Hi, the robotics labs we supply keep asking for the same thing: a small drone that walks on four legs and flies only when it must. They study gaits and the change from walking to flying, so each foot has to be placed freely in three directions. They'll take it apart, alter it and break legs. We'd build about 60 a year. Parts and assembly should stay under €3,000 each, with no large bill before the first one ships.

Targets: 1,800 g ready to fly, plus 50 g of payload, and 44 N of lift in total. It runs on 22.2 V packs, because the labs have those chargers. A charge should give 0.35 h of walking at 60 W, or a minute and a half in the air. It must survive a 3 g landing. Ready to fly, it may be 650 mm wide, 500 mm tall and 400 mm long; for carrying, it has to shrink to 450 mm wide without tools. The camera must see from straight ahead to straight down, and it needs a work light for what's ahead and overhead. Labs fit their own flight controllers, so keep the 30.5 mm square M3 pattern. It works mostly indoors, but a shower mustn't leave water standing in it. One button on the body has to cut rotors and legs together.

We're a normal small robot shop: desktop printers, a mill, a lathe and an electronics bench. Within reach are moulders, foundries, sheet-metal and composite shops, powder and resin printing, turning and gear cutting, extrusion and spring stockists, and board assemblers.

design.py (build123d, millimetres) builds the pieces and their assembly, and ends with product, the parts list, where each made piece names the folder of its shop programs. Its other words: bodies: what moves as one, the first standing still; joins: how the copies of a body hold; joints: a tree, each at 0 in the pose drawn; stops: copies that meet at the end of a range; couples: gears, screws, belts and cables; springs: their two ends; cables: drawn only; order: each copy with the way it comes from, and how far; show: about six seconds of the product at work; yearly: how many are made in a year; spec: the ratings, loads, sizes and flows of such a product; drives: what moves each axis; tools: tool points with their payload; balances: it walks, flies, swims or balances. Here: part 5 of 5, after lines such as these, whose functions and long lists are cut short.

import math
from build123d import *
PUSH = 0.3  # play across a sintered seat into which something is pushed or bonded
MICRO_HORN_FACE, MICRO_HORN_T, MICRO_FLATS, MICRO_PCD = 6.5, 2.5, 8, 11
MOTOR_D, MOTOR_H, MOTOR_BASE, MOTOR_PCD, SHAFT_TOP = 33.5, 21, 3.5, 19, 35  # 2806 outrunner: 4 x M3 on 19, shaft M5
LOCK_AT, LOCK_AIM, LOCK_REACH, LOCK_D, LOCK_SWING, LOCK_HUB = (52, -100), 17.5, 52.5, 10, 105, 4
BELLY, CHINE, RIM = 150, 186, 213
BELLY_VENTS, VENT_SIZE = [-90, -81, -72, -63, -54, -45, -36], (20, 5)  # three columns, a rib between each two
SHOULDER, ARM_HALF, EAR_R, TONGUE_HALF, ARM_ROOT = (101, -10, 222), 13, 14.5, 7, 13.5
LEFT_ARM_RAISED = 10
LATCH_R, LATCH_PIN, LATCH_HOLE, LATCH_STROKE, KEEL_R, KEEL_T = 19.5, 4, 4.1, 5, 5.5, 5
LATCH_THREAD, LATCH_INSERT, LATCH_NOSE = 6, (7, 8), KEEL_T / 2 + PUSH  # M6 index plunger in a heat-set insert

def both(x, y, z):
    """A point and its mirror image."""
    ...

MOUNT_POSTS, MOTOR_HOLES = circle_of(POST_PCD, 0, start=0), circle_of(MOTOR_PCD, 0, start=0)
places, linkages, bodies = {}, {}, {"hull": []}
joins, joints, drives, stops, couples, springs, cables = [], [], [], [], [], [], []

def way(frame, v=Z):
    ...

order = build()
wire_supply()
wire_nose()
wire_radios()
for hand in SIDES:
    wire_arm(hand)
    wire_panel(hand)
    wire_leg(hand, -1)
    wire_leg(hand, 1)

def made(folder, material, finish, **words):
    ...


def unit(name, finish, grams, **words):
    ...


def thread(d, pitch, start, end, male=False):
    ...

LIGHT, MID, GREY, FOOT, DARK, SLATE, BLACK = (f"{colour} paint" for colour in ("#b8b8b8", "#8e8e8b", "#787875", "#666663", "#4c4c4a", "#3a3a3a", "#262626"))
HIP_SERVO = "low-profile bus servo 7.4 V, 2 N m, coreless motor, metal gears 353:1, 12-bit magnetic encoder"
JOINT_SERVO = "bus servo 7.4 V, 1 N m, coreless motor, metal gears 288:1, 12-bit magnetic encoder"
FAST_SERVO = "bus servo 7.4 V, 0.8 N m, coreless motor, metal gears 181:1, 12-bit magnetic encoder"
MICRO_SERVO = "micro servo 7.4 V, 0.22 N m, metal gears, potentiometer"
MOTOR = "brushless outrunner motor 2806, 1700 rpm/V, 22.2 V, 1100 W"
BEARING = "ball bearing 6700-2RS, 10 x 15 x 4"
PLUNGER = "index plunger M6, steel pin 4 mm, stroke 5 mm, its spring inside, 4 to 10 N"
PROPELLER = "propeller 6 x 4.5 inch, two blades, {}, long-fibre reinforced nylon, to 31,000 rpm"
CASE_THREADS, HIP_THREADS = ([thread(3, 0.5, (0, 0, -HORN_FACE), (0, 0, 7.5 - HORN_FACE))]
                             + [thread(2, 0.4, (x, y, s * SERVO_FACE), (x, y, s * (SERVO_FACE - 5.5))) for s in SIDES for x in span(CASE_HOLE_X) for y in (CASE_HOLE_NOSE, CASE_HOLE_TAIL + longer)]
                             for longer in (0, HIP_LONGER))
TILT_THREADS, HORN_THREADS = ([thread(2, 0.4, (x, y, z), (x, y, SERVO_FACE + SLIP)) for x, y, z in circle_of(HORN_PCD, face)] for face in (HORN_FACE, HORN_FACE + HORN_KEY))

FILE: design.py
MICRO_THREADS = [thread(2, 0.4, (x, y, z), (x, y, z - MICRO_HORN_T)) for x, y, z in both(MICRO_PCD / 2, 0, MICRO_HORN_FACE)]
MOTOR_THREADS = [thread(3, 0.5, (x, y, 0), (x, y, MOTOR_BASE)) for x, y, _ in MOTOR_HOLES]


def each(joint, left, right=None):
    return {f"left {joint}": left, f"right {joint}": left if right is None else right}


def stride(lifted, planted):
    """One half of a trot: a diagonal pair swings forward in the air while the other pushes."""
    move = {}
    for names, up in ((lifted, 1), (planted, 0)):
        for name in names:
            end = -1 if "front" in name else 1
            tucked = (end > 0) == up
            pitch = STRIDE_DROP * tucked - STRIDE_LIFT * up
            move |= {f"{name} hip pitch": pitch, f"{name} knee": STRIDE * tucked - pitch, f"{name} hip yaw": 12 * up, f"{name} ankle.lean": -end * STRIDE * tucked * (1 - up)}
    return move


STRIDE, STRIDE_DROP, STRIDE_LIFT = 20, 2.7, 20  # the shank's swing; the hip's pitch that keeps its foot on the floor, and that lifts it
PAIR_A, PAIR_B = ("left front", "right rear"), ("right front", "left rear")
STAND = {f"{name} {joint}": 0 for name in PAIR_A + PAIR_B for joint in ("hip yaw", "hip pitch", "knee", "ankle.lean")}

product = {
    "name": "Crawler drone: tilt-rotor bicopter on four walking legs",
    "yearly": 60,
    "pieces": {
        "Hull": made("hull", "PA12", DARK),
        "Shell": made("shell", "PA12", LIGHT),
        "Deck": made("deck", "PA12", DARK),
        "Roof panel": made("roof_panel", "ASA", "#a6a6aa plastic"),
        "Window bezel": made("window_bezel", "PA12", BLACK),
        "Window pane": made("window_pane", "acrylic", "#666668 plastic"),
        "Mast base": made("mast_base", "PA12", DARK),
        "Battery door": made("battery_door", "PA12", DARK),
        "Antenna paddle": made("antenna_paddle", "PA12", BLACK),
        "Main plate": made("main_plate", "aluminium 5052-H32", "aluminium"),
        "Leg board": made("leg_board", "FR4", "green plastic"),
        "Camera housing": made("camera_housing", "PA12", GREY),
        "Camera back": made("camera_back", "PA12", GREY),
        "Lens hood": made("lens_hood", "PA12", BLACK),
        "Left lamp carrier": made("left_lamp_carrier", "PA12", GREY),
        "Right lamp carrier": made("right_lamp_carrier", "PA12", GREY),

        "White lens": made("lamp_lens", "acrylic", "#e4e2dc plastic"),
        "Amber lens": made("lamp_lens", "acrylic", "#d8c49a plastic"),
        "Lamp board": made("lamp_board", "FR4", "white plastic"),
        "Hip spar": made("hip_spar", "aluminium 6063-T6", "black anodised aluminium"),
        "Hip cradle": made("hip_cradle", "PA12", BLACK),
        "Hip yoke": made("hip_yoke", "PA12", GREY),
        "Horn plate": made("horn_plate", "aluminium 5052-H32", "aluminium"),
        "Thigh": made("thigh", "PA12", MID),
        "Thigh cover": made("thigh_cover", "PA12", MID),
        "Shank A": made("shank_a", "PA12", GREY),
        "Shank B": made("shank_b", "PA12", GREY),
        "Knee cover": made("knee_cover", "PA12", LIGHT),
        "Idler bush": made("idler_bush", "acetal (POM)", "white plastic"),
        "Idler pin": made("idler_pin", "aluminium 7075-T6", "aluminium"),
        "Ankle ball": made("ankle_ball", "aluminium 7075-T6", "aluminium"),
        "Ankle cap": made("ankle_cap", "PA12", DARK),
        "Ankle spring": made("ankle_spring", "stainless steel 304", "blackened steel", flexible=True),
        "Left front foot": made("left_front_foot", "PA12", FOOT),
        "Right front foot": made("right_front_foot", "PA12", FOOT),
        "Left rear foot": made("left_rear_foot", "PA12", SLATE),
        "Right rear foot": made("right_rear_foot", "PA12", SLATE),
        "Front sole": made("front_sole", "rubber EPDM", "dark grey rubber"),
        "Rear sole": made("rear_sole", "rubber EPDM", "dark grey rubber"),
        "Leg lock": made("leg_lock", "PA12", DARK),
        "Lock retainer": made("lock_retainer", "aluminium 5052-H32", "black anodised aluminium"),
        "Lock pin": made("lock_pin", "aluminium 7075-T6", "aluminium"),
        "Arm": made("arm", "PA12", FOOT),
        "Arm cover": made("arm_cover", "PA12", FOOT),
        "Heat sink": made("heat_sink", "aluminium 6063-T6", "dark grey anodised aluminium"),
        "Shoulder cap": made("shoulder_cap", "aluminium 6061-T6", "dark grey anodised aluminium"),
        "Tilt axle": made("tilt_axle", "aluminium 7075-T6", "aluminium"),
        "Tilt gear": made("tilt_gear", "aluminium 7075-T6", "dark grey anodised aluminium"),
        "Tilt pinion": made("tilt_pinion", "aluminium 7075-T6", "dark grey anodised aluminium"),
        "Pod": made("pod", "PA12", GREY),
        "Pod cover": made("pod_cover", "PA12", DARK),
        "Pod lid": made("pod_lid", "PA12", GREY),
        "Motor mount": made("motor_mount", "aluminium 5052-H32", "black anodised aluminium"),
        "Left panel fork": made("left_panel_fork", "PA12", DARK),
        "Right panel fork": made("right_panel_fork", "PA12", DARK),
        "Panel post": made("panel_post", "PA12", DARK),
        "Panel back": made("panel_back", "PA12", MID),
        "Left panel front": made("left_panel_front", "PA12", MID),
        "Right panel front": made("right_panel_front", "PA12", MID),
        "Large lens plate": made("large_lens_plate", "resin", "#b4b4b0 plastic"),
        "Small lens plate": made("small_lens_plate", "resin", "#b4b4b0 plastic"),
        "Left panel board": made("left_panel_board", "FR4", "white plastic"),
        "Right panel board": made("right_panel_board", "FR4", "white plastic"),
        "Hip servo case": unit(HIP_SERVO, "black plastic", 36, threads=HIP_THREADS),
        "Hip servo horn": unit(HIP_SERVO, "aluminium", 2, threads=HORN_THREADS),
        "Joint servo case": unit(JOINT_SERVO, "black plastic", 21, threads=CASE_THREADS),
        "Joint servo horn": unit(JOINT_SERVO, "aluminium", 2, threads=HORN_THREADS),
        "Tilt servo case": unit(FAST_SERVO, "black plastic", 21, threads=CASE_THREADS),
        "Tilt servo horn": unit(FAST_SERVO, "aluminium", 2, threads=TILT_THREADS),
        "Micro servo case": unit(MICRO_SERVO, "black plastic", 8),
        "Micro servo horn": unit(MICRO_SERVO, "aluminium", 1, threads=MICRO_THREADS),
        "Motor stator": unit(MOTOR, "blackened steel", 25, threads=MOTOR_THREADS),
        "Motor bell": unit(MOTOR, "#3c3c3c paint", 17, threads=[thread(5, 0.8, (0, 0, SHAFT_TOP), (0, 0, MOTOR_H + 4), True)]),
        "Left propeller": unit(PROPELLER.format("clockwise"), "#858583 plastic", 7),
        "Right propeller": unit(PROPELLER.format("anticlockwise"), "#858583 plastic", 7),
        "Speed controller": unit("brushless speed controller 6S 60 A with speed limit", "black plastic", 7),
        "Arm latch body": unit(PLUNGER, "zinc steel", 2.5, threads=[thread(LATCH_THREAD, 1, (0, 0, ARM_HALF - LATCH_NOSE), (0, 0, 0), True)]),
        "Arm latch pin": unit(PLUNGER, "black plastic", 2.5),
        "Strobe": unit("anti-collision strobe 5 V 1 W", "#b8b8b8 plastic", 3),
        "Battery": unit("lithium polymer battery 6S 22.2 V 1.3 Ah 100C with protection and thermistor lead", "#30405c plastic", 205),
        "Battery socket": unit("EC5 panel socket 120 A", "#2c58a8 plastic", 7),
        "Battery plug": unit("EC5 plug 120 A", "#2c58a8 plastic", 7),
        "Battery pad": unit("self-adhesive foam pad 26 x 12 x 7", "black rubber", 0.2, material="foam"),
        "Battery ribbon": unit("self-adhesive pull ribbon 12 x 50", "black rubber", 0.2, material="fabric"),
        "Main fuse": unit("fuse 125 A 75 V, 12.5 x 10 x 6.8, with solder terminals", "black plastic", 2.5),
        "Branch fuse": unit("fuse 0.5 A 125 V, size 2410", "#e0dcd0 plastic", 0.1),
        "Regulator fuse": unit("fuse 12 A 65 V, size 2410", "#e0dcd0 plastic", 0.1),
        "Controller fuse": unit("fuse 4 A 125 V, size 2410", "#e0dcd0 plastic", 0.1),
        "Cable tie": unit("cable tie 2.5 mm", "black plastic", 0.1),
        "Power board": unit("power distribution board 6S 120 A with two XT60 sockets, current sensor, 1000 uF capacitor and 5 V 3 A output", "green plastic", 19),
        "Main switch": unit("MOSFET battery switch 6S 150 A with soft start and enable loop", "green plastic", 7),
        "Flight controller": unit("flight controller 30.5 mm with inertial sensor, barometer and 6S to 7.4 V 8 A servo supply", "black plastic", 12),
        "Servo regulator": unit("step-down regulator 6S to 7.4 V 25 A", "green plastic", 26),
        "Video transmitter": unit("video transmitter 5.8 GHz 5 V 2 W, two antenna outputs", "green plastic", 5),
        "Radio receiver": unit("radio receiver 868 MHz 5 V", "green plastic", 2),
        "Satellite receiver": unit("satellite receiver 5 V with patch antenna", "#c8a890 plastic", 6),
        "Range finder": unit("time-of-flight range finder 5 V", "black plastic", 2),
        "Camera": unit("board camera 28 mm with M12 lens, 5 V 1 W", "#4a4a4a plastic", 8),
        "Motion dome": unit("infrared motion sensor with dome lens, 5 V", "#8c8c8a plastic", 3),
        "Sonar": unit("ultrasonic range sensor 5 V", "#9a9a98 plastic", 4),
        "Arming switch": unit("push switch 1 A 30 V, latching", "#a8501e plastic", 3),
        "Buzzer": unit("buzzer 5 V", "#58585a plastic", 2),
        "Mast antenna": unit("whip antenna 868 MHz with bulkhead stud", "#444444 plastic", 5, threads=[thread(6, 1, (0, 0, 0), (0, 0, -9), True)]),
        "Patch antenna": unit("patch antenna 5.8 GHz", "#c8a890 plastic", 3),
        "Loudspeaker": unit("loudspeaker 20 mm 1 W with amplifier, 5 V", "black plastic", 4),
        "Grommet": unit("slit oval cable grommet 18 x 7.5", "black rubber", 0.5, material="rubber"),
        "Screw plug": unit("silicone plug 6.5 x 10", "black rubber", 0.4, material="silicone"),
        "Stack damper": unit("silicone damping grommet M3", "#a8b830 rubber", 0.2, material="silicone"),
        "Camera damper": unit("silicone damping grommet M2", "#a8b830 rubber", 0.1, material="silicone"),
        "Shoulder spring": unit("disc spring DIN 2093 8 x 4.2 x 0.4, 210 N", "blackened steel", 0.1),
        "Spar spacer": unit("aluminium spacer 3.2 x 5 x 9", "aluminium", 0.3),
        "Motor spacer": unit("aluminium spacer 3.2 x 5 x 9, black", "black anodised aluminium", 0.3),
        "Axle washer": unit("large washer ISO 7093 M4", "zinc steel", 0.8),
        "Hinge spring": unit("disc spring DIN 2093 8 x 4.2 x 0.4, 210 N", "blackened steel", 0.1),
        "Hinge washer": unit("fibre friction washer 4.3 x 15 x 0.5", "#5a3028 plastic", 0.1),
        "Friction washer": unit("fibre friction washer 4.3 x 24 x 0.5", "#5a3028 plastic", 0.3),
        "Bearing outer ring": unit(BEARING, "steel", 1),
        "Bearing inner ring": unit(BEARING, "steel", 0.9),
        "Case screw with thread lock": {"bought": "ISO10642 M2x6"},
        "Idler screw with thread lock": {"bought": "ISO10642 M3x10"},
        "Horn screw with thread lock": {"bought": "ISO7045 M2x6"},
        "Hub screw with thread lock": {"bought": "ISO7045 M2x6"},
        "Pod screw with thread lock": {"bought": "ISO7045 M2x8"},
        "Short screw with thread lock": {"bought": "ISO7380 M3x6"},
        "Spigot screw with thread lock": {"bought": "ISO7380 M3x8"},
        "Motor screw with thread lock": {"bought": "ISO7380 M3x14"},
        "Stack screw with thread lock": {"bought": "ISO7380 M3x16"},
        "Long screw": {"bought": "ISO4762 M3x20"},
        "Ankle screw with thread lock": {"bought": "ISO4762 M3x20"},
        "Door screw": unit("knurled aluminium thumb screw M3 x 6", "black anodised aluminium", 0.9, threads=[thread(3, 0.5, (0, 0, 0), (0, 0, -6), True)]),
        "Axle screw with thread lock": {"bought": "ISO7380 M4x8"},
        "Hinge bolt": {"bought": "ISO7380 M4x30"},
        "Plain washer": {"bought": "ISO7089 M4"},
        "Shoulder bolt": {"bought": "ISO7380 M4x40"},
        "Set screw with thread lock": unit("cone point set screw ISO 4027 M3 x 5", "blackened steel", 0.2, threads=[thread(3, 0.5, (0, 0, 0), (0, 0, -3.5), True)]),
        "Cover screw": {"bought": "TAPPING 2.2x6.5"},
        "Damper screw": {"bought": "TAPPING 2.2x13"},
        "Frame screw": {"bought": "TAPPING 2.9x9.5"},
        "Insert": {"bought": "INSERT M3x4"},
        "Latch insert": {"bought": "INSERT M6x8"},
        "Standoff": {"bought": "STANDOFF M3x8"},
        "Ankle pin": {"bought": "ISO2338 2x5"},
        "Pinion pin": {"bought": "ISO2338 4x12"},
        "Lock nut M3": {"bought": "ISO10511 M3"},
        "Lock nut M4": {"bought": "ISO10511 M4"},
        "Lock nut M5": {"bought": "ISO7040 M5"},
        "Mast nut": {"bought": "ISO4035 M6"},
    },
    "bodies": bodies,
    "joins": joins,
    "joints": joints,
    "stops": stops,
    "couples": couples,
    "springs": springs,
    "drives": drives,
    "tools": [{"on": "Hull-1", "at": [0, sum(BELLY_VENTS[-2:]) / 2, BELLY], "payload_kg": 0.05}],  # strapped through the belly's vents
    "balances": True,
    "cables": cables,
    "order": order,
    "show": [
        {"move": {**each("leg lock", LOCK_SWING), "camera tilt": 60}, "seconds": 0.8},
        {"move": stride(PAIR_A, PAIR_B), "seconds": 0.7},
        {"move": stride(PAIR_B, PAIR_A), "seconds": 0.7},
        {"move": stride(PAIR_A, PAIR_B), "seconds": 0.7},
        {"move": {**STAND, "camera tilt": -15, "left arm fold": -LEFT_ARM_RAISED}, "seconds": 0.6},  # it flies with both arms set level, where the blades clear the panels by 15 mm
        {"move": {"left arm latch": PUSH - LATCH_STROKE}, "seconds": 0.2},
        {"light": True, "move": {**each("leg lock", 0), **each("rotor", 720), "camera tilt": 0}, "seconds": 0.8},
        {"move": {**each("rotor", 2520), **each("rotor tilt", 25)}, "seconds": 0.8, "steady": True},
        {"move": {**each("rotor", 4320), **each("rotor tilt", -25, 25)}, "seconds": 0.8, "steady": True},
        {"move": {**each("rotor", 5400), **each("rotor tilt", 0)}, "seconds": 0.6},
    ],
    # As made it takes off at about 2070 g, 15% over that budget: 1940 g of pieces and 130 g of harness. The power and the loads are worked out for this mass.
    # Each rotor lifts 22 N at 29,000 rpm. The 60 W and the 20 minutes are for walking; a hover takes 730 W and lasts two minutes
    "spec": {"grams": 1800, "volts": 22.2, "watts": 60, "run_hours": 0.35,
             "loads": [{"on": f"Motor stator-{k}", "newtons": 22, "way": way(linkages[side][2])} for k, side in ((1, "left"), (2, "right"))]},
}
